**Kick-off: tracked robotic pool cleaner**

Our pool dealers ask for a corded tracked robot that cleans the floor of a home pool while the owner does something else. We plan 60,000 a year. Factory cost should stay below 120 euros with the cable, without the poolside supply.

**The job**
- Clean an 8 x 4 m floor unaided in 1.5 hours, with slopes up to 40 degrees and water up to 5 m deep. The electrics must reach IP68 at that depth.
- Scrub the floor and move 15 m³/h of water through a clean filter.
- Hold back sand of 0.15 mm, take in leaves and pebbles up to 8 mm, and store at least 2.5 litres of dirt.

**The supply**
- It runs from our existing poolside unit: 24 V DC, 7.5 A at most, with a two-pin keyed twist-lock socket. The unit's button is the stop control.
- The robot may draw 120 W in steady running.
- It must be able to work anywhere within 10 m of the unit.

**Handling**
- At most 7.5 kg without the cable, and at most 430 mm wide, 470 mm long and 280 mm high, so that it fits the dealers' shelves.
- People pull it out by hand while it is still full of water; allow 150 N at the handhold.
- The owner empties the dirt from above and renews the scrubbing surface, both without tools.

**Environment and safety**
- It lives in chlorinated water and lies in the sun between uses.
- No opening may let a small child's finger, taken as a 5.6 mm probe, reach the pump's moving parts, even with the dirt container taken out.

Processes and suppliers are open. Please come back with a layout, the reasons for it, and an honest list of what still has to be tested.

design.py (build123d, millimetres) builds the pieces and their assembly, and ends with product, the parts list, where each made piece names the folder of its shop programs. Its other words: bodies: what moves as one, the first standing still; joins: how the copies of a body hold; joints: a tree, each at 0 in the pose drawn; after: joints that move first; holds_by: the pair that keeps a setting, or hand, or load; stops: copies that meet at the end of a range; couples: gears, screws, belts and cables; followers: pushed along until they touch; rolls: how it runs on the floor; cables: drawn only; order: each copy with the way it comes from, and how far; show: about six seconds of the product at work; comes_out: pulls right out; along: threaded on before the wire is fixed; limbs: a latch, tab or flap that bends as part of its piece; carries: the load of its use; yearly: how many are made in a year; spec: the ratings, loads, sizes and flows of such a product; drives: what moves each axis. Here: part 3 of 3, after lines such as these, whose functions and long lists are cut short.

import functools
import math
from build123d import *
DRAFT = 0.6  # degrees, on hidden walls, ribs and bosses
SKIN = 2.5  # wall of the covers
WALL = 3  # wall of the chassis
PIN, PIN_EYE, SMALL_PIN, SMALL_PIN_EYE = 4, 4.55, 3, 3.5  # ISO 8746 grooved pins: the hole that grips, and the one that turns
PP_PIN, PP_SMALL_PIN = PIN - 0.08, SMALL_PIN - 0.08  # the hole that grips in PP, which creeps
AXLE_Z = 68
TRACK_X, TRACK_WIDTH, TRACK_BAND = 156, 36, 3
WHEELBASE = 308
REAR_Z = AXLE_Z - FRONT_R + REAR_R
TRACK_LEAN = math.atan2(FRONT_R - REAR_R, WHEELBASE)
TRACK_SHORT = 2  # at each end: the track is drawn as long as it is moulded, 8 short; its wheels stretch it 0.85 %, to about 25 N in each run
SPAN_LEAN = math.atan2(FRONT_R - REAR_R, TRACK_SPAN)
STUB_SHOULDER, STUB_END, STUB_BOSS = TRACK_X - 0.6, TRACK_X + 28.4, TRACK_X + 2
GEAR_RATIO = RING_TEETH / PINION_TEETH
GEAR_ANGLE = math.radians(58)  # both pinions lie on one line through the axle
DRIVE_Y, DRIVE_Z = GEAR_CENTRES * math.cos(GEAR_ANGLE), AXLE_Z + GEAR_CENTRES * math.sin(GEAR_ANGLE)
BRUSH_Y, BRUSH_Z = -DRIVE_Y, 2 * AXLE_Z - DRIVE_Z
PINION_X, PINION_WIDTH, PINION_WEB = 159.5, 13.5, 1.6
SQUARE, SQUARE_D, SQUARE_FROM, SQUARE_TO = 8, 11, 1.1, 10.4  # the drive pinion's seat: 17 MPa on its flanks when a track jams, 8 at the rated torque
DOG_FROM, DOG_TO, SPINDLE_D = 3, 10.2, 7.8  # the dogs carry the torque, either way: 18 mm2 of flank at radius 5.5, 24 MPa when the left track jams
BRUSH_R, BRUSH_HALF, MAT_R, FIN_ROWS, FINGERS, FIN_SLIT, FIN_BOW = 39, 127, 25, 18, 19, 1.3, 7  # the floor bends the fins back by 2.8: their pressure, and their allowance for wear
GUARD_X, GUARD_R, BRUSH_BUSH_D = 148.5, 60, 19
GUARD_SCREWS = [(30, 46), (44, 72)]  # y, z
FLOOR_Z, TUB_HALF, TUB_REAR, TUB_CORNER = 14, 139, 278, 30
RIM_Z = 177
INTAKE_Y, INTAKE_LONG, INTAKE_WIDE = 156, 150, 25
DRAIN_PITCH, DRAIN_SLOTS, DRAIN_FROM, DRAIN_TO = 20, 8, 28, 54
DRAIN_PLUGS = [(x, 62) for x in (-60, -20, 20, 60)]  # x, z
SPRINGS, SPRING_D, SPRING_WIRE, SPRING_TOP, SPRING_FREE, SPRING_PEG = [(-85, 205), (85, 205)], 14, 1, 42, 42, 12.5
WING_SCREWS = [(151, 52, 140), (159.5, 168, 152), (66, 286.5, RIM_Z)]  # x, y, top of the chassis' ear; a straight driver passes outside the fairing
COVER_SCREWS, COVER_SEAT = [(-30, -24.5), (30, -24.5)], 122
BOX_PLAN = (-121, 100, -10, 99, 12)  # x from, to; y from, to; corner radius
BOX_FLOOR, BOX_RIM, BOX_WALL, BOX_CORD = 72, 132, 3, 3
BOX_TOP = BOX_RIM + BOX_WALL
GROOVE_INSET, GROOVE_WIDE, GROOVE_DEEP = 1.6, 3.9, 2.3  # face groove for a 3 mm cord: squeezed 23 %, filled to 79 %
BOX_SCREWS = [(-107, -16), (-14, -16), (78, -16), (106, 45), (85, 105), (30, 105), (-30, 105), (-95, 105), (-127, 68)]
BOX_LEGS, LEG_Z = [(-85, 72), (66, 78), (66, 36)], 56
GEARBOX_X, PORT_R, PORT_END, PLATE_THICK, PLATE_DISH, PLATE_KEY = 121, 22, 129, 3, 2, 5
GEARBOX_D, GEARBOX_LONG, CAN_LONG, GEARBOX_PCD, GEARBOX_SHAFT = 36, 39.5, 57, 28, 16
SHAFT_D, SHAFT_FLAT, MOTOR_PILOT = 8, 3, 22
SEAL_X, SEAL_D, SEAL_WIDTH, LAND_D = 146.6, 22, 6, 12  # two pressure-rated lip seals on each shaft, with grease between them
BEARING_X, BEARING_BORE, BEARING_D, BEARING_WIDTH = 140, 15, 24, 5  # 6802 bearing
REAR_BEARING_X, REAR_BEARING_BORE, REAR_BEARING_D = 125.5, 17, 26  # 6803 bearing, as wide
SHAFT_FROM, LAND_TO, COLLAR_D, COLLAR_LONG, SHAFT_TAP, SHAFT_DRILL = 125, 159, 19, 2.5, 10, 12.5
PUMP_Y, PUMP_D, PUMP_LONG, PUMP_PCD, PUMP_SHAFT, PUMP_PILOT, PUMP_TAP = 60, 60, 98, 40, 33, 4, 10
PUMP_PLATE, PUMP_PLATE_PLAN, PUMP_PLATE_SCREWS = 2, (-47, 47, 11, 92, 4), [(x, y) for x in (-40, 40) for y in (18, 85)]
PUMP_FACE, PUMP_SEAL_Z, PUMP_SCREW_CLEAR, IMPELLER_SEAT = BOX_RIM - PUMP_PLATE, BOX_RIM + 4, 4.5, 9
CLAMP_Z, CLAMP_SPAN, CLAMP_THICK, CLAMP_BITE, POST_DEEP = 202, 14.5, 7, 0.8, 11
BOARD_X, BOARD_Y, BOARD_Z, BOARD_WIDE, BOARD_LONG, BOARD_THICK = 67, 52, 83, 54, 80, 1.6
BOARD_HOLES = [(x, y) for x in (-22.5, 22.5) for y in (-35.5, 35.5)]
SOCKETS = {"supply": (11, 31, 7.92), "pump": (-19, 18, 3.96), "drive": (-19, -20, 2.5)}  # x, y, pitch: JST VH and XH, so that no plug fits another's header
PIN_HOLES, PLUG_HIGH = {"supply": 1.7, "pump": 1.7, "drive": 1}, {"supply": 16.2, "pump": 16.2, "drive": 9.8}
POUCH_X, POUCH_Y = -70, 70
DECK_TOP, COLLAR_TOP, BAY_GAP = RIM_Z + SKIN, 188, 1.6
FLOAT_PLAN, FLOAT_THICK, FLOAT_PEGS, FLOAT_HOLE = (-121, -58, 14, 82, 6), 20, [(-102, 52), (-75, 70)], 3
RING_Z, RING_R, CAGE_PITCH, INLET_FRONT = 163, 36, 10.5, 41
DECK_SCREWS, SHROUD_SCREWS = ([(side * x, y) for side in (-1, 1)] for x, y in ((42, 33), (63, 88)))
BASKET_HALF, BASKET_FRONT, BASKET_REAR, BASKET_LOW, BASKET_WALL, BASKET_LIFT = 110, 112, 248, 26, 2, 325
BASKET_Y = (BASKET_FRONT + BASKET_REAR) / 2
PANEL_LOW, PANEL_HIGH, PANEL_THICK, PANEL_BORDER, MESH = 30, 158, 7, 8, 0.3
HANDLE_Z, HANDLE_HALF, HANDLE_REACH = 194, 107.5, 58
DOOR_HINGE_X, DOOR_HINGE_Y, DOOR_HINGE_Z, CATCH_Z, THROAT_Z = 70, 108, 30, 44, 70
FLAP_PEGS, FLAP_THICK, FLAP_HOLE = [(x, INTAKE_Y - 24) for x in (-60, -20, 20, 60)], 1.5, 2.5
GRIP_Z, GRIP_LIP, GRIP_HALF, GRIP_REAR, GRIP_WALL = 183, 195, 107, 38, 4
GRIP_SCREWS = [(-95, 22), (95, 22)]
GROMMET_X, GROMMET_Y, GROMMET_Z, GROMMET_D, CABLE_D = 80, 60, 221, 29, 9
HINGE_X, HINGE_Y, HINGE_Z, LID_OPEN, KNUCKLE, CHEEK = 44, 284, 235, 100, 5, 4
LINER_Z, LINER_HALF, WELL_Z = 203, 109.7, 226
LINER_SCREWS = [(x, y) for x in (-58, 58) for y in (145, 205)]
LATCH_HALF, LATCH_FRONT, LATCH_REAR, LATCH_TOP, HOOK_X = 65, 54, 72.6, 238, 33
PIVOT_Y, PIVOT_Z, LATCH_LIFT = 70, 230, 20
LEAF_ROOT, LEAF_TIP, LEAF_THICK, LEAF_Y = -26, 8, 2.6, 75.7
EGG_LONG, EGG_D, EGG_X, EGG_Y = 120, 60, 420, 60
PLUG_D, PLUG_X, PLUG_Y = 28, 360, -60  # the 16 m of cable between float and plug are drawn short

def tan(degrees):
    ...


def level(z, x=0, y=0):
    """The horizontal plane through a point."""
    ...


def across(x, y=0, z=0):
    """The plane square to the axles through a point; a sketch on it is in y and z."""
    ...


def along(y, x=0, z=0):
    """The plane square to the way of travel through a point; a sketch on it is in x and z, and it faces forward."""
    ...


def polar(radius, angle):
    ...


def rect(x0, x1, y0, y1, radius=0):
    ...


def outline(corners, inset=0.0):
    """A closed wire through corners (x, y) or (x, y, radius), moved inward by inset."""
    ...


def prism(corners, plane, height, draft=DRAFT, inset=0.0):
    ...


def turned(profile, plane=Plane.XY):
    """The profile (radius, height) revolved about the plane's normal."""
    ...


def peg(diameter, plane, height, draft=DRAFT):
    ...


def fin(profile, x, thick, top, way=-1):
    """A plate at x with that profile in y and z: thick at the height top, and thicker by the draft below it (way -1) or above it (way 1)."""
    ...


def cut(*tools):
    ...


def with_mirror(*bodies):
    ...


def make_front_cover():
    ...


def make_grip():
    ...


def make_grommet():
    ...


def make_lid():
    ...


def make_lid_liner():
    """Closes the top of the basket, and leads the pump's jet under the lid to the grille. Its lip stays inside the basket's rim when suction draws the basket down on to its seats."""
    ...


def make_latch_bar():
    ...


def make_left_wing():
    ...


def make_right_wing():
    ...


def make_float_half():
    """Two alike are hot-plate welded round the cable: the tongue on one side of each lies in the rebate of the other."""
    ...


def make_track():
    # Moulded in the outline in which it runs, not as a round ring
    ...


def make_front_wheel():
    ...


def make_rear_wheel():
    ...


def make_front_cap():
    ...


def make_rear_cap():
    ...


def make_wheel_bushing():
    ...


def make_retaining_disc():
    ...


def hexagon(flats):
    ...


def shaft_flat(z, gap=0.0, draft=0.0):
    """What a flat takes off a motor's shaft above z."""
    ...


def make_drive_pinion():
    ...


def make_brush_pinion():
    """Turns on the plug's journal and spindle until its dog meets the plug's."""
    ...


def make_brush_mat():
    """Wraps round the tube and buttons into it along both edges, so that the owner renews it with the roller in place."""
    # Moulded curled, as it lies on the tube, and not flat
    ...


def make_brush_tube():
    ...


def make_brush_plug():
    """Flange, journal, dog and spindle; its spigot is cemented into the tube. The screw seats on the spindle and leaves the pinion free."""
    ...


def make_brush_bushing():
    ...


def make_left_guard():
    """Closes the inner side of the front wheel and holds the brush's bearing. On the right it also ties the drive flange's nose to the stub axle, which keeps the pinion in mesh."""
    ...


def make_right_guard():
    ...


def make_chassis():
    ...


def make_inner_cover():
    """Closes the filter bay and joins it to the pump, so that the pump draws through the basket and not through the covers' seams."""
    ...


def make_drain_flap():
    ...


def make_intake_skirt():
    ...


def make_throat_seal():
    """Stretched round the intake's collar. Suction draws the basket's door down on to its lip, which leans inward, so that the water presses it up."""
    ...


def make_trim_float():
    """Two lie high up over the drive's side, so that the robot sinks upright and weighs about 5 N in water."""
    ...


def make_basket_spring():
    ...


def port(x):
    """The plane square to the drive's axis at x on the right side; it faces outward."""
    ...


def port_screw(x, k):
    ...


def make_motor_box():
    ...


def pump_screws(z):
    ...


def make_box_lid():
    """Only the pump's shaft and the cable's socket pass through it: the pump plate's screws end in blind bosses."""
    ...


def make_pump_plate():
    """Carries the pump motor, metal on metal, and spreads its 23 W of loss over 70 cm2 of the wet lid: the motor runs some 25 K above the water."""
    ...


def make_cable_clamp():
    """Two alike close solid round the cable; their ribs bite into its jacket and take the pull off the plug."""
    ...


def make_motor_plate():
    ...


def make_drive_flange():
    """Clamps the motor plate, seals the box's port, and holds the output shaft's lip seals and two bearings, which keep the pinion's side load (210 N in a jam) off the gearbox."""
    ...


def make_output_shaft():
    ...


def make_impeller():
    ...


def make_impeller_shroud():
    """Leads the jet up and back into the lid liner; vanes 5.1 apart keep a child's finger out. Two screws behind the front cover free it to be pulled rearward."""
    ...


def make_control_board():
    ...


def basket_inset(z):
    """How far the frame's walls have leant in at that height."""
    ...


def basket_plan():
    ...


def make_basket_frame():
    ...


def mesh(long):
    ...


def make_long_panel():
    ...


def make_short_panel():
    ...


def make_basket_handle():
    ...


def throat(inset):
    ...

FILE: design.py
def spring_cup(at, inset):
    return peg(SPRING_D + 6 - 2 * inset, level(SPRING_TOP + 2 - inset, *at), BASKET_LOW - SPRING_TOP - 4, -3)


def make_basket_door():
    under, lean, back = BASKET_LOW - 2, basket_inset(BASKET_LOW), BASKET_REAR - basket_inset(CATCH_Z) + 0.2
    heel = BASKET_FRONT + basket_inset(DOOR_HINGE_Z + 4) - DOOR_HINGE_Y
    lug = [(DOOR_HINGE_Y - 4, under), (BASKET_FRONT + 4, under), (BASKET_FRONT + 4, BASKET_LOW - 0.1), (DOOR_HINGE_Y + 3.5, BASKET_LOW - 0.1), (DOOR_HINGE_Y + 3.4, DOOR_HINGE_Z + 3.6, 3), (DOOR_HINGE_Y - 3.8, DOOR_HINGE_Z + heel)]
    with BuildPart() as door:
        add(prism(basket_plan(), level(under), 9, DRAFT, lean - 2.4))
        cut(prism(basket_plan(), level(BASKET_LOW), 9, -1, lean - 0.3), prism(rect(-120, 120, 100, BASKET_FRONT + 12), level(BASKET_LOW), 10, 0), prism(rect(-120, 120, 100, BASKET_FRONT + lean + 0.5), level(under - 1), 12, 0),
            prism(rect(-12, 12, BASKET_REAR - 6, BASKET_REAR + 6), level(BASKET_LOW), 10, 0))
        add([throat(0), *(spring_cup(at, 0) for at in SPRINGS), *with_mirror(fin(lug, DOOR_HINGE_X + 2, 3.6, DOOR_HINGE_Z + 7)), prism(rect(-10, 10, back, back + 2.2), level(under), CATCH_Z + 14 - under, 0.5)])
        add([peg(4, level(under + 1, *at), THROAT_Z + 4 - under) for at in FLAP_PEGS] + [prism(rect(x - 1.2, x + 1.2, y, y + 8.4), level(under + 1), THROAT_Z - under - 1) for x, y in FLAP_PEGS])
        cut(throat(2), *(spring_cup(at, 2) for at in SPRINGS), prism(rect(-6.5, 6.5, CATCH_Z - 4, CATCH_Z + 2.9), along(back + 4), 5, 0), peg(PP_SMALL_PIN, across(-80, DOOR_HINGE_Y, DOOR_HINGE_Z), 160, 0))
    return door.part


def make_inlet_flap():
    with BuildPart() as flap:
        with BuildSketch():
            with Locations((0, INTAKE_Y - 5.5)):
                RectangleRounded(INTAKE_LONG + 12, INTAKE_WIDE + 24, 3)
            with Locations(*FLAP_PEGS):
                Circle(FLAP_HOLE / 2, mode=Mode.SUBTRACT)
        extrude(amount=FLAP_THICK)
    return flap.part


# ---------------------------------------------------------------- bought parts

def pan_screw(diameter, length, head, high, point):
    r = diameter / 2
    with BuildPart() as screw:
        add(turned([(0, -length), (0.4 if point else r - 0.4, -length), (r, (0.8 * diameter if point else 0.4) - length), (r, 0), (head / 2, 0), (head / 2, 0.55 * high), (0.32 * head, high), (0, high)]))
        with BuildSketch(Plane.XY.offset(high)):
            Rectangle(0.5 * head, 0.12 * head)
            Rectangle(0.12 * head, 0.5 * head)
        extrude(amount=-0.6 * high, mode=Mode.SUBTRACT)
    return screw.part


def make_screw():
    return pan_screw(4.2, 13, 8, 3.4, True)


def make_long_screw():
    return pan_screw(4.2, 19, 8, 3.4, True)


def make_clamp_screw():
    return pan_screw(4.2, 25, 8, 3.4, True)


def make_small_screw():
    return pan_screw(2.9, 9.5, 5.5, 2.4, True)


def make_shaft_screw():
    return pan_screw(4, 10, 8, 3.1, False)


def make_gearbox_screw():
    return pan_screw(3, 8, 5.6, 2.4, False)


def make_brush_screw():
    """Its washer head keeps the pinion on the spindle."""
    with BuildPart() as screw:
        add([make_screw(), peg(11, level(0), 1, 0)])
    return screw.part


def grooved_pin(diameter, length):
    """ISO 8746: a ridge stands up on both sides of each of three grooves."""
    (over, head), high, tip = {3: (3.2, 5.2), 4: (4.25, 7)}[diameter], 0.6 * diameter, 0.3 * diameter
    with BuildPart() as pin:
        with BuildSketch():
            Circle(diameter / 2)
            for side in (-17, 17):
                with PolarLocations(over / 2 - 0.07 * diameter, 3, start_angle=side - 90):
                    Circle(0.07 * diameter)
            with PolarLocations(diameter / 2, 3, start_angle=-90):
                Rectangle(0.2 * diameter, 0.2 * diameter, rotation=45, mode=Mode.SUBTRACT)
        extrude(amount=tip - length)
        with Locations((0, 0, tip / 2 - length)):
            Cone(0.38 * diameter, 0.49 * diameter, tip)
        with BuildSketch(Plane.XZ):
            with BuildLine():
                TangentArc((0, high), (head / 2, 0), tangent=(1, 0))
                Polyline((head / 2, 0), (0, 0), (0, high))
            make_face()
        revolve(axis=Axis.Z)
    return pin.part


def ring(bore, outside, width):
    with BuildPart() as body:
        add(turned(rect(bore / 2, outside / 2, 0, width)))
    return body.part


def o_ring(bore, cord):
    with BuildPart() as body:
        Torus((bore + cord) / 2, cord / 2)
    return body.part


def make_box_o_ring():
    """A round O-ring, drawn as it lies in the box's groove, against the inner wall, where the water presses it."""
    path = outline(rect(*BOX_PLAN), GROOVE_INSET - BOX_CORD / 2)
    with BuildPart() as body:
        add(Solid.sweep(Face(Wire.make_circle(BOX_CORD / 2, Plane(path @ 0, z_dir=path % 0))), path))
    return body.part


def lip_seal(shaft):
    r, h, w = shaft / 2, (SEAL_D - shaft) / 2, SEAL_WIDTH
    case = [(0.93, 0), (1.015, 0.1), (1.015, 0.9), (0.93, 1), (0.76, 1), (0.72, 0.95), (0.72, 0.28)]
    lip = [(0.3, 0.28), (0.25, 0.42), (0.3, 0.56), (0.3, 0.76), (0.36, 0.8), (0.36, 0.88), (0.3, 0.95), (0.23, 0.95), (-0.04, 0.72), (0.205, 0.28), (0.22, 0)]  # it presses on the shaft
    with BuildPart() as seal:
        add(turned([(r + a * h, b * w) for a, b in case] + [(r + a * w, b * w) for a, b in lip]))
    return seal.part


def make_shaft_seal():
    return lip_seal(SHAFT_D)


def make_drive_seal():
    return lip_seal(LAND_D)


def make_drive_gearbox():
    with BuildPart() as box:
        add(turned([(0, -GEARBOX_LONG), (GEARBOX_D / 2, -GEARBOX_LONG), (GEARBOX_D / 2, 0), (11, 0), (11, 2.5), (SHAFT_D / 2 + 0.1, 2.5), (SHAFT_D / 2 + 0.1, -7), (0, -7)]))
        with PolarLocations(GEARBOX_PCD / 2, 4, 45):
            Cylinder(1.5, 14, mode=Mode.SUBTRACT)
    return box.part


def make_drive_motor():
    end, r = -GEARBOX_LONG - CAN_LONG, GEARBOX_D / 2 - 0.1
    with BuildPart() as motor:
        add(turned([(0, end - 2), (5.7, end - 2), (5.7, end), (r, end, 1), (r, -GEARBOX_LONG), (0, -GEARBOX_LONG)]))
        with Locations((0, 11.8, end - 2.5), (0, -11.8, end - 2.5)):
            Box(3.2, 0.5, 7)  # terminals
    return motor.part


def motor_shaft(inside, long, flats, tapped):
    with BuildPart() as shaft:
        add(turned([(0, -inside), (SHAFT_D / 2, -inside), (SHAFT_D / 2, long - 0.4), (SHAFT_D / 2 - 0.4, long), (0, long)]))
        cut(*flats, *([peg(4, level(long), -tapped, 0)] if tapped else []))
    return shaft.part


def make_drive_motor_shaft():
    return motor_shaft(7, GEARBOX_SHAFT, with_mirror(shaft_flat(GEARBOX_SHAFT - 12)), 0)


def make_pump_motor():
    r = PUMP_D / 2
    with BuildPart() as motor:
        add(turned([(0, -PUMP_LONG - 2), (9, -PUMP_LONG - 2), (9, -PUMP_LONG), (r, -PUMP_LONG, 3), (r, 20 - PUMP_LONG), (r - 0.4, 20.5 - PUMP_LONG), (r, 21 - PUMP_LONG), (r, -11), (r - 0.4, -10.5), (r, -10), (r, 0, 1),
                    (MOTOR_PILOT / 2, 0), (MOTOR_PILOT / 2, PUMP_PILOT), (SHAFT_D / 2 + 0.1, PUMP_PILOT), (SHAFT_D / 2 + 0.1, -20), (0, -20)]))
        cut(*(peg(4, level(0, *tuple(polar(PUMP_PCD / 2, math.radians(45 + 90 * k)))[:2]), -PUMP_TAP, 0) for k in range(4)))
        with Locations((r + 1, 0, -22)):
            Box(4, 12, 8)  # lead outlet
    return motor.part


def make_pump_motor_shaft():
    return motor_shaft(20, PUMP_SHAFT, [shaft_flat(PUMP_SHAFT - IMPELLER_SEAT + 0.6)], 11)


def make_cable_socket():
    """Potted panel socket with two solder pins below."""
    with BuildPart() as socket:
        add([prism(hexagon(19), level(1), 4.5, 0), turned([(0, -9), (7.3, -9), (8, -8.3), (8, 14.4), (7.4, 15), (0, 15)]), *(peg(2.4, level(-9, x), -4, 0) for x in (-2.5, 2.5))])
    return socket.part


def make_socket_gasket():
    return ring(16, 19, 1.25)


def make_cable_plug():
    """Moulded on the cable; its coupling nut screws on to the socket, and passes the hole for the grommet."""
    with BuildPart() as plug:
        add(turned([(0, 15), (8, 15), (8, 6.5), (9.5, 6.5), (9.5, 26), (7.5, 27), (7.5, 38), (6, 40), (5.3, 48), (0, 48)]))
    return plug.part


def make_socket_nut():
    with BuildPart() as nut:
        add(prism(hexagon(22), level(-BOX_WALL), -5, 0))
        cut(peg(16, level(0), -10, 0))
    return nut.part


def make_flap_washer():
    """Push-on fixing washer for a 3 mm peg; its cone bites when it is pulled back."""
    with BuildPart() as washer:
        add(turned([(4.85, 0), (4.85, 0.3), (3.4, 0.3), (1.9, 1.3), (1.46, 1.3), (1.46, 0.8), (1.9, 0.8), (3.2, 0)]))
    return washer.part


def board_socket(name):
    """Two-pin JST header: VH with its locking wall, or for the drive a shrouded XH."""
    pitch = SOCKETS[name][2]
    half = pitch / 2 + 1.95
    with BuildPart() as socket:
        if name == "drive":
            add(prism(rect(-3.7, 3.7, -2.9, 2.9), level(0), 7, 0) - prism(rect(-2.85, 2.85, -2.05, 2.05), level(2), 6, 0))
        else:
            add([prism(rect(-half, half, -3.5, 3.5), level(0), 3.2, 0), prism(rect(1.2 - half, half - 1.2, 3.5, 4.8), level(0), 9.4, 0)])
        pin, long = (0.32, 10) if name == "drive" else (0.57, 14.6)
        add([prism(rect(x - pin, x + pin, -pin, pin), level(-3.7), long, 0) for x in (-pitch / 2, pitch / 2)])
    return socket.part


def lead_plug(name):
    pitch = SOCKETS[name][2]
    half, deep, low, pin = (2.85, 2.05, 2, 0.3) if name == "drive" else (pitch / 2 + 1.95, 3.5, 3.2, 0.55)
    with BuildPart() as plug:
        add(prism(rect(-half, half, -deep, deep), level(low), PLUG_HIGH[name] - low, 0))
        cut(*(prism(rect(x - pin, x + pin, -pin, pin), level(low), 0.65 * (PLUG_HIGH[name] - low), 0) for x in (-pitch / 2, pitch / 2)))
    return plug.part


def make_supply_plug():
    """Keyed twist-lock plug with two pins; the cable leaves toward -z."""
    with BuildPart() as plug:
        add(turned([(0, -1), (CABLE_D / 2, -1), (6, 0), (7, 18), (10, 22), (10, 36), (PLUG_D / 2, 37), (PLUG_D / 2, 50), (10.5, 51), (10.5, 60), (8.5, 60), (8.5, 48), (0, 48)]))
        add([prism(rect(10, 12.5, -2, 2), level(54), 3, 0), *(peg(2.5, level(47, 0, y), 11, 0) for y in (-4, 4))])
    return plug.part


def make_desiccant():
    with BuildPart() as pouch:
        Box(44, 24.8, 8, align=(Align.CENTER, Align.CENTER, Align.MIN))
        fillet(pouch.edges().filter_by(Axis.Y), 3)
    return pouch.part


# ---------------------------------------------------------------- places

def facing(at, way):
    """Puts a piece at a point with its z along way."""
    return Location(Plane(origin=at, z_dir=way))


def on_axle(side, x, y, z, angle):
    """Puts a round piece on the left (1) or right (-1) side with its z outward and its x at that angle in the y-z plane."""
    return Location(Plane(origin=(side * x, y, z), x_dir=(0, math.cos(angle), math.sin(angle)), z_dir=(side, 0, 0)))


def pinion_phase(angle):
    """The way that a tooth points on the pinion which stands at that angle from the axle."""
    return angle + (-TRACK_LEAN - angle) * GEAR_RATIO


def panel_place(x, y):
    """A panel stands against the inside of the basket's wall that looks along (x, y), with its mesh inward."""
    reach = (BASKET_HALF if x else BASKET_REAR - BASKET_Y) - BASKET_WALL - basket_inset(PANEL_LOW)
    out = Vector(x, y, -tan(DRAFT)).normalized()
    return Location(Plane(origin=Vector(x * reach, BASKET_Y + y * reach, PANEL_LOW + 0.02) - out * PANEL_THICK, x_dir=(-y, x, 0), z_dir=out))


SIDES = (-1, 1)  # right, left
UP, DOWN = (0, 0, 1), (0, 0, -1)
AXLES = [(0, AXLE_Z), (WHEELBASE, REAR_Z)]
DRAIN_Y = TUB_REAR + (DRAIN_PLUGS[0][1] - FLOOR_Z) * tan(DRAFT)
DRIVE_PHASE, BRUSH_PHASE = pinion_phase(GEAR_ANGLE), pinion_phase(GEAR_ANGLE + math.pi)
PUMP_AT, SOCKET_AT, BOARD_TOP = Pos(0, PUMP_Y, PUMP_FACE), Pos(GROMMET_X, GROMMET_Y, BOX_TOP), BOARD_Z + BOARD_THICK

if __name__ == "__main__":
    screw, small_screw, shaft_screw, gearbox_screw, clamp = make_screw(), make_small_screw(), make_shaft_screw(), make_gearbox_screw(), make_cable_clamp()

    track, front_wheel, rear_wheel, front_cap, rear_cap = make_track(), make_front_wheel(), make_rear_wheel(), make_front_cap(), make_rear_cap()
    bushing, disc, brush_pinion, plug, brush_bushing = make_wheel_bushing(), make_retaining_disc(), make_brush_pinion(), make_brush_plug(), make_brush_bushing()
    long_panel, short_panel, long_mesh, short_mesh = make_long_panel(), make_short_panel(), mesh(True), mesh(False)
    seal, drive_seal, brush_screw, trim_float, spring, float_half = make_shaft_seal(), make_drive_seal(), make_brush_screw(), make_trim_float(), make_basket_spring(), make_float_half()
    front, rear = ([on_axle(side, TRACK_X, *axle, -TRACK_LEAN) for side in SIDES] for axle in AXLES)
    stubs = [on_axle(side, TRACK_X, *axle, math.pi / 2) for axle in AXLES for side in SIDES]
    gearbox, output, sunk = Location(port(GEARBOX_X)), on_axle(-1, GEARBOX_X, DRIVE_Y, DRIVE_Z, DRIVE_PHASE), Pos(0, 0, -PLATE_DISH)
    sockets = {name: Pos(BOARD_X + x, BOARD_Y + y, BOARD_TOP) for name, (x, y, _) in SOCKETS.items()}
    roller = on_axle(1, 0, BRUSH_Y, BRUSH_Z, -math.pi / 2)
    assembly = Compound(children=[
        make_chassis(),  # Chassis-1
        make_inner_cover(),  # Inner cover-1
        make_front_cover(),  # Front cover-1
        make_grip(),  # Grip-1
        make_left_wing(),  # Left wing-1
        make_right_wing(),  # Right wing-1
        make_lid(),  # Lid-1
        make_lid_liner(),  # Lid liner-1
        make_latch_bar(),  # Latch bar-1
        Pos(GROMMET_X, GROMMET_Y, GROMMET_Z) * make_grommet(),  # Grommet-1
        *[Pos(EGG_X, EGG_Y, EGG_D / 2) * Rot(0, 0, 90) * Rot(angle, 0, 0) * float_half for angle in (0, 180)],  # Float half
        facing((PLUG_X, PLUG_Y, PLUG_D / 2), (-1, 0, 0)) * make_supply_plug(),  # Supply plug-1
        make_left_guard(),  # Left guard-1
        make_right_guard(),  # Right guard-1
        *[on_axle(side, TRACK_X, TRACK_SHORT, AXLE_Z, -SPAN_LEAN) * track for side in SIDES],  # Track
        *[place * front_wheel for place in front],  # Front wheel
        *[place * front_cap for place in front],  # Front cap
        *[place * rear_wheel for place in rear],  # Rear wheel
        *[place * rear_cap for place in rear],  # Rear cap
        *[place * bushing for place in stubs],  # Wheel bushing
        *[place * disc for place in stubs],  # Retaining disc
        roller * make_brush_mat(),  # Brush mat-1
        roller * make_brush_tube(),  # Brush tube-1
        *[on_axle(side, BRUSH_HALF, BRUSH_Y, BRUSH_Z, BRUSH_PHASE) * plug for side in SIDES],  # Brush plug
        *[on_axle(side, BRUSH_HALF + 3.3, BRUSH_Y, BRUSH_Z, 0) * brush_bushing for side in SIDES],  # Brush bushing
        *[on_axle(side, PINION_X, BRUSH_Y, BRUSH_Z, BRUSH_PHASE) * brush_pinion for side in SIDES],  # Brush pinion
        Location(Plane(origin=(0, DRAIN_Y, 0), x_dir=(1, 0, 0), z_dir=(0, -1, 0))) * make_drain_flap(),  # Drain flap-1
        make_intake_skirt(),  # Intake skirt-1
        make_throat_seal(),  # Throat seal-1
        *[Pos(0, 0, RIM_Z - 0.6 - k * FLOAT_THICK) * trim_float for k in (1, 2)],  # Trim float
        *[Pos(*at, FLOOR_Z + WALL) * spring for at in SPRINGS],  # Basket spring
        make_motor_box(),  # Motor box-1
        make_box_lid(),  # Box lid-1
        Pos(0, 0, BOX_RIM - GROOVE_DEEP / 2) * make_box_o_ring(),  # Box O-ring-1
        gearbox * sunk * make_drive_gearbox(),  # Drive gearbox-1
        gearbox * sunk * make_drive_motor(),  # Drive motor-1
        output * sunk * make_drive_motor_shaft(),  # Drive motor shaft-1
        gearbox * make_motor_plate(),  # Motor plate-1
        gearbox * make_drive_flange(),  # Drive flange-1
        gearbox * Pos(0, 0, PLATE_THICK + 2.4) * o_ring(39.5, 2.5),  # Flange O-ring-1
        output * make_output_shaft(),  # Output shaft-1
        Location(port(BEARING_X)) * ring(BEARING_BORE, 17.9, BEARING_WIDTH),  # Bearing inner ring-1
        Location(port(BEARING_X)) * ring(18, BEARING_D, BEARING_WIDTH),  # Bearing outer ring-1
        Location(port(REAR_BEARING_X)) * ring(REAR_BEARING_BORE, 19.9, BEARING_WIDTH),  # Rear bearing inner ring-1
        Location(port(REAR_BEARING_X)) * ring(20, REAR_BEARING_D, BEARING_WIDTH),  # Rear bearing outer ring-1
        *[Location(port(SEAL_X + k * SEAL_WIDTH)) * drive_seal for k in (0, 1)],  # Drive seal
        *[Pos(0, PUMP_Y, PUMP_SEAL_Z + k * SEAL_WIDTH) * seal for k in (0, 1)],  # Shaft seal
        on_axle(-1, PINION_X, DRIVE_Y, DRIVE_Z, DRIVE_PHASE) * make_drive_pinion(),  # Drive pinion-1
        PUMP_AT * make_pump_motor(),  # Pump motor-1
        PUMP_AT * make_pump_motor_shaft(),  # Pump motor shaft-1
        Pos(0, 0, PUMP_FACE) * make_pump_plate(),  # Pump plate-1
        PUMP_AT * Pos(0, 0, PUMP_SHAFT - IMPELLER_SEAT) * make_impeller(),  # Impeller-1
        make_impeller_shroud(),  # Impeller shroud-1
        SOCKET_AT * make_cable_socket(),  # Cable socket-1
        SOCKET_AT * Pos(0, 0, -0.125) * make_socket_gasket(),  # Socket gasket-1
        SOCKET_AT * make_socket_nut(),  # Socket nut-1
        SOCKET_AT * make_cable_plug(),  # Cable plug-1
        *[Location(along(GROMMET_Y, GROMMET_X, CLAMP_Z)) * Rot(angle, 0, 0) * clamp for angle in (0, 180)],  # Cable clamp
        Pos(BOARD_X, BOARD_Y, BOARD_Z) * make_control_board(),  # Control board-1
        sockets["supply"] * board_socket("supply"),  # Supply header-1
        sockets["pump"] * board_socket("pump"),  # Pump header-1
        sockets["drive"] * board_socket("drive"),  # Drive header-1
        sockets["supply"] * lead_plug("supply"),  # Supply lead plug-1
        sockets["pump"] * lead_plug("pump"),  # Pump lead plug-1
        sockets["drive"] * lead_plug("drive"),  # Drive lead plug-1
        Pos(POUCH_X, POUCH_Y, BOX_FLOOR + BOX_WALL) * make_desiccant(),  # Desiccant-1
        make_basket_frame(),  # Basket frame-1
        *[panel_place(0, side) * long_panel for side in SIDES],  # Long panel
        *[panel_place(0, side) * long_mesh for side in SIDES],  # Long mesh
        *[panel_place(side, 0) * short_panel for side in SIDES],  # Short panel
        *[panel_place(side, 0) * short_mesh for side in SIDES],  # Short mesh
        Pos(0, BASKET_Y, HANDLE_Z) * make_basket_handle(),  # Basket handle-1
        make_basket_door(),  # Basket door-1
        Pos(0, 0, THROAT_Z) * make_inlet_flap(),  # Inlet flap-1
        *[Pos(*at, THROAT_Z + FLAP_THICK) * make_flap_washer() for at in FLAP_PEGS],  # Flap washer
        *[on_axle(side, HINGE_X + KNUCKLE / 2 + CHEEK + 0.6, HINGE_Y, HINGE_Z, 0) * grooved_pin(PIN, 16) for side in SIDES],  # Lid pin
        *[on_axle(side, BASKET_HALF + 0.2, BASKET_Y, HANDLE_Z, 0) * grooved_pin(PIN, 8) for side in SIDES],  # Handle pin
        *[on_axle(side, DOOR_HINGE_X + 3.9, DOOR_HINGE_Y, DOOR_HINGE_Z, 0) * grooved_pin(SMALL_PIN, 8) for side in SIDES],  # Door pin
        *[on_axle(-side, -HOOK_X, PIVOT_Y, PIVOT_Z, 0) * grooved_pin(SMALL_PIN, 12) for side in SIDES],  # Latch pin
        *[place * Pos(0, 0, STUB_BOSS - TRACK_X + 2.5) * screw for place in stubs],  # Wheel screw
        *[on_axle(side, GUARD_X + SKIN, *at, 0) * screw for side in SIDES for at in GUARD_SCREWS],  # Guard screw
        *[on_axle(side, PINION_X + DOG_TO + PINION_WEB + 0.3, BRUSH_Y, BRUSH_Z, 0) * brush_screw for side in SIDES],  # Brush screw
        *[facing((side * x, y, z - WALL), DOWN) * make_long_screw() for side in SIDES for x, y, z in WING_SCREWS],  # Wing screw
        *[facing((*at, COVER_SEAT - WALL), DOWN) * screw for at in COVER_SCREWS],  # Cover screw
        *[facing((*at, GRIP_Z - SKIN), DOWN) * make_long_screw() for at in GRIP_SCREWS],  # Grip screw
        *[facing((*at, WELL_Z - SKIN), DOWN) * screw for at in LINER_SCREWS],  # Liner screw
        *[facing((*at, LEG_Z - WALL), DOWN) * screw for at in BOX_LEGS],  # Unit screw
        *[Pos(*at, BOX_TOP) * screw for at in BOX_SCREWS],  # Box screw
        *[Pos(*at, DECK_TOP) * screw for at in DECK_SCREWS],  # Inner cover screw
        *[Pos(*at, DECK_TOP + 3) * screw for at in SHROUD_SCREWS],  # Shroud screw
        *[facing((GROMMET_X + side * CLAMP_SPAN, GROMMET_Y + CLAMP_THICK, CLAMP_Z), (0, 1, 0)) * make_clamp_screw() for side in SIDES],  # Clamp screw
        *[Location(port_screw(PORT_END + 3, k)) * small_screw for k in (0, 1)],  # Flange screw
        *[Pos(BOARD_X + x, BOARD_Y + y, BOARD_TOP) * small_screw for x, y in BOARD_HOLES],  # Board screw
        *[gearbox * sunk * Pos(*polar(GEARBOX_PCD / 2, math.radians(45 + 90 * k))) * Pos(0, 0, PLATE_THICK) * gearbox_screw for k in range(4)],  # Gearbox screw
        *[Location(at) * shaft_screw for at in pump_screws(BOX_RIM)],  # Pump screw
        *[facing((*at, PUMP_FACE), DOWN) * screw for at in PUMP_PLATE_SCREWS],  # Plate screw
        on_axle(-1, PINION_X + SQUARE_TO + PINION_WEB, DRIVE_Y, DRIVE_Z, 0) * shaft_screw,  # Pinion screw-1
        PUMP_AT * Pos(0, 0, PUMP_SHAFT + 2) * shaft_screw,  # Impeller screw-1
    ])


# ---------------------------------------------------------------- product

def made(name, material, finish, **more):
    return {name: {"folder": name.lower().replace(" ", "_"), "material": material, "finish": finish, **more}}


def copies(name, *numbers):
    return [f"{name}-{n}" for n in numbers]


def every(name, count):
    return copies(name, *range(1, count + 1))


def put(names, way=None, travel=30, **more):
    return {"put": names if isinstance(names, list) else [names], **({"from": list(way), "travel": travel} if way else {}), **more}


def each_side(names, travel):
    """Two steps: the right copies from the right, then the left ones from the left."""
    return [put(names(k), (side, 0, 0), travel) for k, side in zip((1, 2), SIDES)]


def axle_joint(name, y, z):
    return {"name": name, "type": "hinge", "on": "frame", "moves": name, "at": [0, y, z], "axis": [1, 0, 0]}


def tapped(diameter, pitch, start, end):
    return {"male": False, "d": diameter, "pitch": pitch, "from": list(start), "to": list(end)}


def lead(diameter, finish, *points):
    return {"d": diameter, "finish": finish, "through": [["frame", list(at), list(way)] for at, way in points]}


def plug_top(name, pole):
    x, y, pitch = SOCKETS[name]
    return (BOARD_X + x + pitch / 2 * pole, BOARD_Y + y, BOARD_TOP + PLUG_HIGH[name]), DOWN


def service_loop(start, turn, back, x, end, z):
    """A lead that runs forward from start to the box's front wall, turns there, and comes back at x as far as end."""
    return [((start, back, z), (0, -1, 0)), ((start, turn, z), (0, -1, 0)), (((start + x) / 2, turn - abs(x - start) / 2, z), (math.copysign(1, x - start), 0, 0)), ((x, turn, z), (0, 1, 0)), ((x, end, z), (0, 1, 0))]


BLACK, CHARCOAL, SLATE, WHITE, GREY = "#17181b plastic", "#3a3c40 plastic", "#363c47 plastic", "#f2f2f4 plastic", "#b4b6b8 plastic"
GEAR_MOTOR = "planetary gear motor 36 mm, 24 V, 110 rpm, 1.5 N m, 8 mm shaft with two flats"
PUMP_MOTOR = "brushed DC motor 60 mm, 24 V, 2800 rpm, 0.2 N m, 3.4 A, ball bearings, ground stainless shaft, thermal cut-out 110 C"
SOCKET = "keyed panel socket M16 x 1.5, 2 pins, 30 V DC 15 A, IP68"
STAINLESS = {"material": "stainless steel 316", "finish": "stainless steel"}
TERMINAL_X = PLATE_DISH + GEARBOX_LONG + CAN_LONG + 6 - GEARBOX_X
POLES = ((-1, "red rubber"), (1, "black rubber"))

product = {
    "name": "Tracked robotic pool cleaner",
    "yearly": 60000,
    "pieces": {
        **made("Chassis", "ABS", SLATE), **made("Front cover", "ASA", WHITE), **made("Grip", "ASA", WHITE), **made("Left wing", "ASA", BLACK), **made("Right wing", "ASA", BLACK),
        **made("Lid", "ASA", BLACK), **made("Lid liner", "ABS", BLACK), **made("Latch bar", "acetal (POM)", "#6f747c plastic"), **made("Grommet", "TPE", "black rubber"), **made("Float half", "PP", "#1f4ea0 plastic"),
        **made("Left guard", "ABS", SLATE), **made("Right guard", "ABS", SLATE), **made("Track", "TPU", GREY),
        **made("Front wheel", "acetal (POM)", "#26272b plastic"), **made("Rear wheel", "acetal (POM)", "#26272b plastic"), **made("Front cap", "ABS", "#5c5d62 plastic"), **made("Rear cap", "ABS", "#5c5d62 plastic"),
        **made("Wheel bushing", "acetal (POM)", WHITE), **made("Retaining disc", "acetal (POM)", GREY), **made("Drive pinion", "acetal (POM)", WHITE), **made("Brush pinion", "acetal (POM)", WHITE),
        **made("Brush mat", "TPE", "#97989a plastic"),
        **made("Brush tube", "PVC", GREY), **made("Brush plug", "PVC", BLACK), **made("Brush bushing", "acetal (POM)", WHITE),
        **made("Drain flap", "rubber EPDM", "black rubber"), **made("Inlet flap", "rubber EPDM", "black rubber"), **made("Intake skirt", "TPE", "black rubber"), **made("Throat seal", "TPE", "black rubber"), **made("Trim float", "foam", "white plastic"),
        **made("Basket spring", "stainless steel 304", "stainless steel"),
        **made("Motor box", "PP-GF30", CHARCOAL), **made("Box lid", "PP-GF30", CHARCOAL), **made("Motor plate", "PP-GF30", CHARCOAL), **made("Drive flange", "PP-GF30", CHARCOAL),
        **made("Pump plate", "aluminium 5052-H32", "aluminium"),
        **made("Output shaft", "stainless steel 316", "stainless steel", threads=[tapped(4, 0.7, *((0, 0, PINION_X + SQUARE_TO - GEARBOX_X - depth) for depth in (0, SHAFT_TAP)))]),
        **made("Impeller", "PP-GF30", BLACK), **made("Impeller shroud", "ABS", CHARCOAL), **made("Inner cover", "PP", CHARCOAL), **made("Cable clamp", "PP-GF30", CHARCOAL), **made("Control board", "FR4", "green"),
        **made("Basket frame", "PP", WHITE), **made("Long panel", "PP", CHARCOAL), **made("Short panel", "PP", CHARCOAL), **made("Basket handle", "PP", WHITE), **made("Basket door", "PP", WHITE),
        "Long mesh": {"bought": "polyester filter mesh 100 micron, cut 208 x 152", "material": "fabric", "finish": "#dcdad6 plastic", "grams": 3},
        "Short mesh": {"bought": "polyester filter mesh 100 micron, cut 111 x 152", "material": "fabric", "finish": "#dcdad6 plastic", "grams": 2},
        "Drive gearbox": {"bought": GEAR_MOTOR, "material": "steel and zinc", "finish": "steel", "grams": 182,
                          "threads": [tapped(3, 0.5, at, at - Vector(0, 0, 7)) for at in (polar(GEARBOX_PCD / 2, math.radians(45 + 90 * k)) for k in range(4))]},
        "Drive motor": {"bought": GEAR_MOTOR, "material": "zinc steel", "finish": "grey zinc steel", "grams": 215},
        "Drive motor shaft": {"bought": GEAR_MOTOR, "material": "steel C45", "finish": "steel", "grams": 11},
        "Pump motor": {"bought": PUMP_MOTOR, "material": "zinc steel", "finish": "blackened steel", "grams": 1080,
                       "threads": [tapped(4, 0.7, at, at - Vector(0, 0, PUMP_TAP)) for at in (polar(PUMP_PCD / 2, math.radians(45 + 90 * k)) for k in range(4))]},
        "Pump motor shaft": {"bought": PUMP_MOTOR, **STAINLESS, "grams": 18, "threads": [tapped(4, 0.7, (0, 0, PUMP_SHAFT), (0, 0, PUMP_SHAFT - 11))]},
        "Bearing inner ring": {"bought": "BEARING 6802"}, "Bearing outer ring": {"bought": "BEARING 6802"},
        "Rear bearing inner ring": {"bought": "BEARING 6803"}, "Rear bearing outer ring": {"bought": "BEARING 6803"},
        **{name: {"bought": f"rotary shaft seal {size} x 22 x 6 for pressure, 5 bar at 3000 rpm, short lip, nbr, stainless spring", "material": "rubber", "finish": "black rubber", "grams": grams}
           for name, size, grams in (("Shaft seal", SHAFT_D, 4.5), ("Drive seal", LAND_D, 3.5))},
        "Box O-ring": {"bought": "O-ring 200 x 3, EPDM 50 Shore A", "material": "rubber EPDM", "finish": "black rubber", "grams": 5},
        "Flange O-ring": {"bought": "ORING 39.5x2.5"},
        "Cable socket": {"bought": SOCKET, "material": "pa6", "finish": "black plastic", "grams": 8, "threads": [{"male": True, "d": 16, "pitch": 1.5, "from": [0, 0, a], "to": [0, 0, b]} for a, b in ((1, -9), (5.5, 15))]},
        "Socket gasket": {"bought": "flat gasket 16 x 19 x 1.25, EPDM", "material": "rubber EPDM", "finish": "black rubber", "grams": 0.1},
        "Socket nut": {"bought": "nylon lock nut M16 x 1.5", "material": "pa6", "finish": "light grey", "grams": 1.3, "threads": [tapped(16, 1.5, (0, 0, -BOX_WALL), (0, 0, -BOX_WALL - 5))]},
        "Cable plug": {"bought": "keyed cable plug M16 x 1.5, 2 pins, 30 V DC 15 A, IP68, moulded on the cable", "material": "PVC", "finish": "black plastic", "grams": 12, "threads": [tapped(16, 1.5, (0, 0, 6.5), (0, 0, 15))]},
        "Flap washer": {"bought": "push-on fixing washer for a 3 mm shaft, 9.7 across", **STAINLESS, "grams": 0.2},
        **{f"{name} header": {"bought": f"JST {kind}", "material": "PA6", "finish": "white plastic", "grams": grams}
           for name, kind, grams in (("Supply", "B2P3-VH header, 2 pins, 10 A", 0.8), ("Pump", "B2P-VH header, 2 pins, 10 A", 0.6), ("Drive", "B2B-XH-A header, 2 pins, 3 A", 0.3))},
        **{f"{name} lead plug": {"bought": f"JST {kind} plug with two crimp contacts, {amps} A", "material": "PA6", "finish": "white plastic", "grams": grams}
           for name, kind, amps, grams in (("Supply", "VHR-3N", 10, 1.1), ("Pump", "VHR-2N", 10, 0.8), ("Drive", "XHP-2", 3, 0.2))},
        "Supply plug": {"bought": "keyed twist-lock plug, 2 pins, 30 V DC 10 A, moulded on the cable", "material": "PVC", "finish": "black plastic", "grams": 28},
        "Desiccant": {"bought": "silica gel pouch 10 g", "material": "fabric", "finish": "#c9a56a plastic", "grams": 10},
        **{f"{name} screw": {"bought": "TAPPING 4.2x13", **STAINLESS} for name in ("Wheel", "Guard", "Cover", "Liner", "Unit", "Box", "Plate", "Inner cover", "Shroud")},
        "Brush screw": {"bought": "thread-forming screw 4.2 x 13, cross recess, washer head 11 across, stainless A4", **STAINLESS, "grams": 2.4, "threads": [{"male": True, "d": 4.2, "pitch": -1.4, "from": [0, 0, 0], "to": [0, 0, -13]}]},
        **{f"{name} screw": {"bought": "TAPPING 4.2x19", **STAINLESS} for name in ("Wing", "Grip")},
        **{f"{name} screw": {"bought": "TAPPING 2.9x9.5", **STAINLESS} for name in ("Flange", "Board")},
        **{f"{name} screw": {"bought": "ISO7045 M4x10", **STAINLESS} for name in ("Pump", "Pinion", "Impeller")},
        "Gearbox screw": {"bought": "ISO7045 M3x8"},  # all metric screws are set with thread locker
        "Clamp screw": {"bought": "TAPPING 4.2x25", **STAINLESS},
        **{f"{name} pin": {"bought": f"grooved pin {size}, round head, stainless A4, ISO 8746", **STAINLESS, "grams": grams}
           for name, size, grams in (("Lid", "4 x 16", 2), ("Handle", "4 x 8", 1.2), ("Door", "3 x 8", 0.6), ("Latch", "3 x 12", 0.8))},
    },
    "bodies": {
        "frame": ["Chassis-1"],
        "drive": ["Drive pinion-1", "Output shaft-1", "Drive motor shaft-1", "Pinion screw-1", "Bearing inner ring-1", "Rear bearing inner ring-1"],
        **{f"{side} {end.lower()} wheel": [f"{end} wheel-{k}", f"{end} cap-{k}"] for k, side in ((1, "right"), (2, "left")) for end in ("Front", "Rear")},
        "brush": ["Brush mat-1", "Brush tube-1", *every("Brush plug", 2), *every("Brush screw", 2), *every("Brush pinion", 2)],  # with both dogs closed, as between two reversals
        "impeller": ["Impeller-1", "Pump motor shaft-1", "Impeller screw-1"],
        "lid": ["Lid-1", "Lid liner-1", *every("Liner screw", 4), *every("Latch pin", 2)],
        "latch": ["Latch bar-1"],
        "basket": ["Basket frame-1", *(c for name in ("Long panel", "Long mesh", "Short panel", "Short mesh") for c in every(name, 2))],
        "handle": ["Basket handle-1", *every("Handle pin", 2)],
        "door": ["Basket door-1", "Inlet flap-1", *every("Flap washer", len(FLAP_PEGS)), *every("Door pin", 2)],
    },
    "joins": [
        ["Grommet-1", "Front cover-1", "snap"], ["Drain flap-1", "Chassis-1", "snap"], ["Intake skirt-1", "Chassis-1", "snap"], ["Throat seal-1", "Chassis-1", "press"], ["Float half-1", "Float half-2", "weld"],
        ["Brush mat-1", "Brush tube-1", "snap"], ["Inlet flap-1", "Basket door-1", "press"],  # the flap is stretched on to its pegs
        ["Bearing inner ring-1", "Output shaft-1", "press"], ["Rear bearing outer ring-1", "Drive flange-1", "press"], ["Rear bearing inner ring-1", "Output shaft-1", "press"],
        *(join for k in (1, 2) for join in ([f"Drive seal-{k}", "Drive flange-1", "press"], [f"Shaft seal-{k}", "Box lid-1", "press"])),
        ["Desiccant-1", "Motor box-1", "clamp"],  # wedged between two ribs
        *(join for k in (1, 2) for join in (
            [f"Front cap-{k}", f"Front wheel-{k}", "snap"], [f"Rear cap-{k}", f"Rear wheel-{k}", "snap"], [f"Brush plug-{k}", "Brush tube-1", "glue"], [f"Trim float-{k}", "Inner cover-1", "press"],
            [f"Brush bushing-{k}", ("Right guard-1", "Left guard-1")[k - 1], "press"],  # a push fit; its flange is shut in between guard and brush
            [f"Basket spring-{k}", "Chassis-1", "press"],  # its end coil is sprung over a peg, and the basket's door sits on the other end
            [f"Long mesh-{k}", f"Long panel-{k}", "overmould"], [f"Short mesh-{k}", f"Short panel-{k}", "overmould"], [f"Short panel-{k}", "Basket frame-1", "weld"],
            [f"Long panel-{k}", "Basket frame-1", "weld"],  # all round its window, before the short panels cover its ends
            [f"Lid pin-{k}", ("Right wing-1", "Left wing-1")[k - 1], "press"], [f"Latch pin-{k}", "Lid-1", "press"], [f"Handle pin-{k}", "Basket handle-1", "press"], [f"Door pin-{k}", "Basket door-1", "press"])),
        *([washer, "Basket door-1", "press"] for washer in every("Flap washer", len(FLAP_PEGS))),
        *(join for name in map(str.title, SOCKETS) for join in ([f"{name} header-1", "Control board-1", "solder"], [f"{name} lead plug-1", f"{name} header-1", "press"])),  # each plug also latches on its header's wall
    ],
    "joints": [
        axle_joint("drive", DRIVE_Y, DRIVE_Z), axle_joint("brush", BRUSH_Y, BRUSH_Z),
        *(axle_joint(f"{side} {end} wheel", *axle) for side in ("right", "left") for end, axle in zip(("front", "rear"), AXLES)),
        {"name": "impeller", "type": "hinge", "on": "frame", "moves": "impeller", "at": [0, PUMP_Y, RING_Z], "axis": [0, 0, 1]},
        {"name": "lid", "type": "hinge", "on": "frame", "moves": "lid", "at": [0, HINGE_Y, HINGE_Z], "axis": [-1, 0, 0], "range": [0, LID_OPEN], "after": {"latch": LATCH_LIFT}, "holds_by": ["Latch bar-1", "Front cover-1"]},
        {"name": "latch", "type": "hinge", "on": "lid", "moves": "latch", "at": [0, PIVOT_Y, PIVOT_Z], "axis": [-1, 0, 0], "range": [0, LATCH_LIFT], "holds_by": "hand"},
        {"name": "basket", "type": "slide", "on": "frame", "moves": "basket", "at": [0, BASKET_Y, BASKET_LOW], "axis": [0, 0, 1], "range": [0, BASKET_LIFT], "comes_out": True, "after": {"latch": LATCH_LIFT, "lid": LID_OPEN}, "holds_by": "hand"},
        {"name": "handle", "type": "hinge", "on": "basket", "moves": "handle", "at": [0, BASKET_Y, HANDLE_Z], "axis": [1, 0, 0], "range": [0, 90], "after": {"latch": LATCH_LIFT, "lid": LID_OPEN}, "holds_by": "hand"},
        {"name": "door", "type": "hinge", "on": "basket", "moves": "door", "at": [0, DOOR_HINGE_Y, DOOR_HINGE_Z], "axis": [-1, 0, 0], "range": [0, 90],
         "after": {"latch": LATCH_LIFT, "lid": LID_OPEN, "basket": BASKET_LIFT, "door catch": 7}, "holds_by": ["door catch", "Basket frame-1"]},
    ],
    "limbs": [{"name": "door catch", "of": "Basket door-1", "box": [[-11, BASKET_REAR - 3, BASKET_LOW + 1], [11, BASKET_REAR + 3, CATCH_Z + 15]], "at": [0, BASKET_REAR - 0.4, BASKET_LOW + 1], "axis": [-1, 0, 0], "range": [0, 7]},
              {"name": "latch spring", "of": "Latch bar-1", "box": [[LEAF_ROOT + 0.5, PIVOT_Y - 0.5, LATCH_TOP - 4], [LEAF_TIP + 1, LEAF_Y + 2, LATCH_TOP + 1]],
               "at": [LEAF_ROOT + 0.5, LATCH_REAR - LEAF_THICK / 2, LATCH_TOP - 1.5], "axis": [0, 0, -1], "range": [0, 6]},
              {"name": "inlet flap", "of": "Inlet flap-1", "box": [[-90, INTAKE_Y - 19, -1], [90, INTAKE_Y + 25, 3]], "at": [0, INTAKE_Y - 19, THROAT_Z + 0.75], "axis": [1, 0, 0], "range": [0, 70]},
              {"name": "drain flap", "of": "Drain flap-1", "box": [[-90, DRAIN_FROM - 6, -3], [90, DRAIN_TO + 2, 1]], "at": [0, DRAIN_Y + 0.75, DRAIN_TO + 2], "axis": [1, 0, 0], "range": [0, 40]}],
    "followers": [{"joint": "latch spring", "between": ["latch spring", "Lid-1"], "toward": -1}],
    "stops": [
        {"joint": "lid", "at": LID_OPEN, "between": ["Lid-1", "Left wing-1"]}, {"joint": "latch", "at": 0, "between": ["Latch bar-1", "Lid-1"]}, {"joint": "latch", "at": LATCH_LIFT, "between": ["Latch bar-1", "Lid-1"]},
        {"joint": "handle", "at": 0, "between": ["Basket handle-1", "Short panel-1"]}, {"joint": "handle", "at": 90, "between": ["Basket handle-1", "Short panel-1"]},
        {"joint": "door", "at": 0, "between": ["Basket door-1", "Basket frame-1"]}, {"joint": "door", "at": 90, "between": ["Basket door-1", "Basket frame-1"]},
    ],
    # The ratios hold once the brush's dogs have closed: after each reversal the left track first stands for 480 degrees of the drive pinion, which steers the robot
    "couples": [
        {"follows": "right front wheel", "drive": "drive", "ratio": 1 / GEAR_RATIO, "between": ["Front wheel-1", "Drive pinion-1"]},
        {"follows": "brush", "drive": "right front wheel", "ratio": GEAR_RATIO, "between": ["Brush pinion-1", "Front wheel-1"]},
        {"follows": "left front wheel", "drive": "brush", "ratio": 1 / GEAR_RATIO, "between": ["Front wheel-2", "Brush pinion-2"]},
        *({"follows": f"{side} rear wheel", "drive": f"{side} front wheel", "between": [f"Rear wheel-{k}", f"Front wheel-{k}"], "belt": f"Track-{k}"} for k, side in ((1, "right"), (2, "left"))),
    ],
    # The wheels don't touch the floor: they roll on the lower runs of the tracks
    "rolls": {"along": [0, -1, 0], "wheels": [[f"{side} {end} wheel", f"{end.title()} wheel-{k}"] for k, side in ((1, "right"), (2, "left")) for end in ("front", "rear")], "driven_by": "right front wheel"},
    "drives": [
        {"joint": "drive", "by": ["Drive gearbox-1", "Drive motor shaft-1"], "rated": 1.5, "peak": 3, "speed": 660},  # 0.2 m/s over the floor
        {"joint": "impeller", "by": ["Pump motor-1", "Pump motor shaft-1"], "rated": 0.2, "peak": 0.4, "speed": 16800},
    ],
    # Supply: 24 V DC, 7.5 A at most, from the poolside unit (left out) through the 16 m floating cable, two cores of 1.5 mm2, its plug and the box's socket, to J1 and the fuses F1 and F2.
    #   The unit's button is the stop control: it takes the 24 V off the cable, and so off both motors.
    # 5 V, 20 mA: regulator U1, for the controller U2. 3.3 V, 2 mA: regulator U5, for the accelerometer and gyro U4, which tells pitch both ways, a bump at a wall and the heading.
    # Drive motor, 1 A rated and 2 A at stall limit: fuse F2 of 2 A, reversing bridge U3 with its shunt, header J3, two leads of 0.34 mm2.
    # Pump motor, 3.4 A rated and 7 A at start: fuse F1 of 5 A, low-side switch Q1 with its shunt and freewheel diode, header J2, two leads of 0.75 mm2.
    #   Its own thermal cut-out stops it if the impeller jams and Q1 stays on.
    #   The controller ramps the pump up before it starts the drive, so that the two peaks don't add.
    # There is no brake or encoder: the two shunts tell the controller of a stall, and of a pump that runs dry.
    # The leads that hang from the box's lid are some 150 long, so that they are plugged in with the lid held clear of the box; they fold forward over the board as it shuts.
    "cables": [
        lead(CABLE_D, "#3f7ab8 rubber", ((GROMMET_X, GROMMET_Y, BOX_TOP + 48), UP), ((GROMMET_X, GROMMET_Y, GROMMET_Z - 4), UP), ((GROMMET_X + 9, GROMMET_Y, 252), (0.42, 0, 0.91)), ((147, GROMMET_Y, 329), (0.76, 0, 0.65)),
             ((250, GROMMET_Y, 374), (0.99, 0, 0.16)), ((345, 70, 360), (0.9, 0.22, -0.38)), ((437, 145, 245), (0.25, 0.45, -0.86)), ((445, 192, 100), (-0.12, -0.05, -1)),
             *(((EGG_X, EGG_Y + y, EGG_D / 2), (0, -1, 0)) for y in (EGG_LONG / 2, 1 - EGG_LONG / 2))),
        lead(CABLE_D, "#3f7ab8 rubber", ((EGG_X, EGG_Y + 1 - EGG_LONG / 2, EGG_D / 2), (0, -1, 0)), ((PLUG_X + 1, PLUG_Y, PLUG_D / 2), (-1, 0, 0))),
        *(lead(2.4, finish, ((GROMMET_X + 2.5 * pole, GROMMET_Y, BOX_TOP - 13), DOWN), *service_loop(GROMMET_X + 9 + 1.5 * pole, 12, 42, GROMMET_X - 9 - 1.5 * pole, 68, 112), plug_top("supply", pole)) for pole, finish in POLES),
        *(lead(2, finish, ((PUMP_D / 2 + 3, PUMP_Y + 1.3 * pole, PUMP_FACE - 22), (1, 0, 0)), *service_loop(42.5 + 1.3 * pole, 10, 46, 60 - 1.3 * pole, 54, 113), plug_top("pump", pole)) for pole, finish in POLES),
        *(lead(1.6, finish, ((TERMINAL_X, DRIVE_Y, DRIVE_Z + 11.8 * pole), (1, 0, 0)), ((22, DRIVE_Y + 2 * pole, 103 + 2 * pole), (1, 0.2, 0.1)), plug_top("drive", pole)) for pole, finish in POLES),
    ],
    "order": [
        {"group": "gearmotor", "steps": [put(["Drive gearbox-1", "Drive motor-1", "Drive motor shaft-1"]), put("Motor plate-1", (-1, 0, 0)), put(every("Gearbox screw", 4), (-1, 0, 0))]},
        # The bearings are pressed on by their inner rings, and the shaft into the flange by the 6803's outer ring; the seals follow, greased
        {"group": "shaft", "steps": [put("Output shaft-1"), put(["Bearing outer ring-1", "Bearing inner ring-1"], (-1, 0, 0), 35), put(["Rear bearing outer ring-1", "Rear bearing inner ring-1"], (1, 0, 0))]},
        {"group": "flange", "steps": [put("Drive flange-1"), put("@shaft", (1, 0, 0), 55), *(put(name, (-1, 0, 0)) for name in every("Drive seal", 2)), put("Flange O-ring-1", (1, 0, 0))]},
        {"group": "pump motor", "steps": [put(["Pump motor-1", "Pump motor shaft-1"]), put("Pump plate-1", UP, 40), put(every("Pump screw", 4), UP)]},
        # The pump's seals go on over a sleeve that covers the shaft's flat
        {"group": "pump", "steps": [
            put("Box lid-1"), put("@pump motor", DOWN, 50), put(every("Plate screw", 4), DOWN), *(put(name, UP, 35) for name in every("Shaft seal", 2)),
            put("Socket gasket-1", UP, 80), put("Cable socket-1", UP, 90), put("Socket nut-1", DOWN)]},
        {"group": "board", "steps": [put("Control board-1"), put([f"{name.title()} header-1" for name in SOCKETS], UP)]},
        # The cable's plug is passed through the loose front cover first, and is tightened and clamped in the open; the cover later slides down the cable
        {"group": "motor unit", "steps": [
            put("Motor box-1"), put("@gearmotor", (-1, 0, 0), 120), put("@flange", (-1, 0, 0), 60), put(every("Flange screw", 2), (-1, 0, 0)), put("@board", UP, 60), put(every("Board screw", 4), UP, 60),
            put("Desiccant-1", UP, 70), put("Box O-ring-1", UP), put([f"{name.title()} lead plug-1" for name in SOCKETS], UP, 60), put("@pump", UP, 110), put(every("Box screw", len(BOX_SCREWS)), UP),
            put("Impeller-1", UP), put("Impeller screw-1", UP), put("Cable plug-1", UP, 100), put("Cable clamp-1", UP), put("Cable clamp-2", (0, 1, 0)), put(every("Clamp screw", 2), (0, 1, 0))]},
        {"group": "inner cover", "steps": [put("Inner cover-1"), *(put(name, DOWN, 60) for name in every("Trim float", 2))]},
        {"group": "nose", "steps": [put("Front cover-1"), put("Grip-1", UP, 50), put(every("Grip screw", 2), DOWN)]},
        {"group": "brush", "steps": [put("Brush tube-1"), *each_side(lambda k: f"Brush plug-{k}", 30)]},
        {"group": "right guard", "steps": [put("Right guard-1"), put("Brush bushing-1", (1, 0, 0))]},
        {"group": "left guard", "steps": [put("Left guard-1"), put("Brush bushing-2", (-1, 0, 0))]},
        # Each mesh is laid into the mould, and its panel is moulded on it
        *({"group": f"{kind.lower()} panel {k}", "steps": [put(f"{kind} mesh-{k}"), put(f"{kind} panel-{k}", (0, side, 0) if kind == "Long" else (side, 0, 0))]} for kind in ("Long", "Short") for k, side in zip((1, 2), SIDES)),
        {"group": "door", "steps": [put("Basket door-1"), put("Inlet flap-1", UP), put(every("Flap washer", len(FLAP_PEGS)), UP)]},
        {"group": "basket", "steps": [
            put("Basket frame-1"), *(put(f"@long panel {k}", (0, side * tan(DRAFT), 1), 180) for k, side in zip((1, 2), SIDES)), *(put(f"@short panel {k}", UP, 180) for k in (1, 2)), put("Basket handle-1", UP), *each_side(lambda k: f"Handle pin-{k}", 15),
            put("@door", path=[[0, 2, 0], [0, 0, -60]]), *each_side(lambda k: f"Door pin-{k}", 15)]},

        {"group": "lid", "steps": [put("Lid-1"), put("Lid liner-1", DOWN, 60), put(every("Liner screw", 4), DOWN, 40)]},
        put("Chassis-1"), put("Drain flap-1", (0, 1, 0)), put("Intake skirt-1", DOWN), put("Throat seal-1", UP, 170), put(every("Basket spring", 2), UP, 170),
        put("@motor unit", UP, 160), put(every("Unit screw", 3), DOWN, 60), put("@inner cover", UP, 90), put(every("Inner cover screw", 2), UP),
        put("@nose", UP, 150), put(every("Cover screw", 2), DOWN, 110),
        put("Right wing-1", UP, 120), put("Left wing-1", UP, 120), put(every("Wing screw", 6), DOWN),
        put("Impeller shroud-1", path=[[0, 7, 0], [0, 0, 9], [0, 100, 0], [0, 0, 80]]), put(every("Shroud screw", 2), UP, 70),
        # The grommet is on the cable before the plugs are moulded, and comes down with it
        put("Grommet-1", UP),
        put("@brush", (0, -1, 0), 80), *each_side(lambda k: ("@right guard", "@left guard")[k - 1], 60), *each_side(lambda k: copies("Guard screw", 2 * k - 1, 2 * k), 40),
        put("Drive pinion-1", (-1, 0, 0)), put("Pinion screw-1", (-1, 0, 0)), *each_side(lambda k: f"Brush pinion-{k}", 30), *each_side(lambda k: f"Brush screw-{k}", 30),
        put("Brush mat-1", (0, -1, 0), in_place="wound"),
        # A track is endless: it is stretched round its two wheels, and the three go on to the axles together
        *each_side(lambda k: copies("Wheel bushing", k, k + 2), 40), *each_side(lambda k: [f"Front wheel-{k}", f"Rear wheel-{k}"], 45), put(every("Track", 2), in_place="wound"),
        *each_side(lambda k: copies("Retaining disc", k, k + 2), 45), *each_side(lambda k: copies("Wheel screw", k, k + 2), 55), *each_side(lambda k: [f"Front cap-{k}", f"Rear cap-{k}"], 30),
        put("@basket", UP, BASKET_LIFT), put("@lid", UP, 70), *each_side(lambda k: f"Lid pin-{k}", 20),
        # The latch bar is pinned to the open lid, and snaps in as the lid shuts; the supply plug is moulded on the cable
        put("Latch bar-1", path=[[0, -3.2, 0], [0, 0, 40]]), *(put(f"Latch pin-{k}", path=[[-side * 21, 0, 0], [0, -45, 0], [0, 0, 40]]) for k, side in zip((1, 2), SIDES)),
        put("Float half-1", UP, 40), put("Float half-2", DOWN, 40), put("Supply plug-1", UP),
    ],
    "show": [
        {"move": {"drive": 900, "impeller": 3600, "inlet flap": 70}, "seconds": 1.8, "steady": True}, {"move": {"drive": 0, "impeller": 7200}, "seconds": 1.7, "steady": True},
        {"move": {"latch": LATCH_LIFT, "inlet flap": 0}, "seconds": 0.3}, {"move": {"lid": LID_OPEN}, "seconds": 0.8}, {"move": {"handle": 90}, "seconds": 0.4}, {"move": {"basket": BASKET_LIFT}, "seconds": 1},
    ],
    "carries": [{"on": ["Grip-1"], "newtons": 150, "way": [0, 0, 1]}],  # lifted out of the pool while still full of water
    "spec": {"grams": 6500, "volts": 24, "watts": 120, "ip": 68,
             "loads": [{"in": "Motor box-1", "bar": 0.5}, {"joint": "drive", "newton_metres": 3}],  # 5 m of water presses from outside, simplified; a jammed track
             "flows": [{"of": "water", "bar": 0.09, "in": [0, INTAKE_Y, FLOOR_Z + 2], "out": [0, 235, 240], "open": {"inlet flap": 70}}]},
}
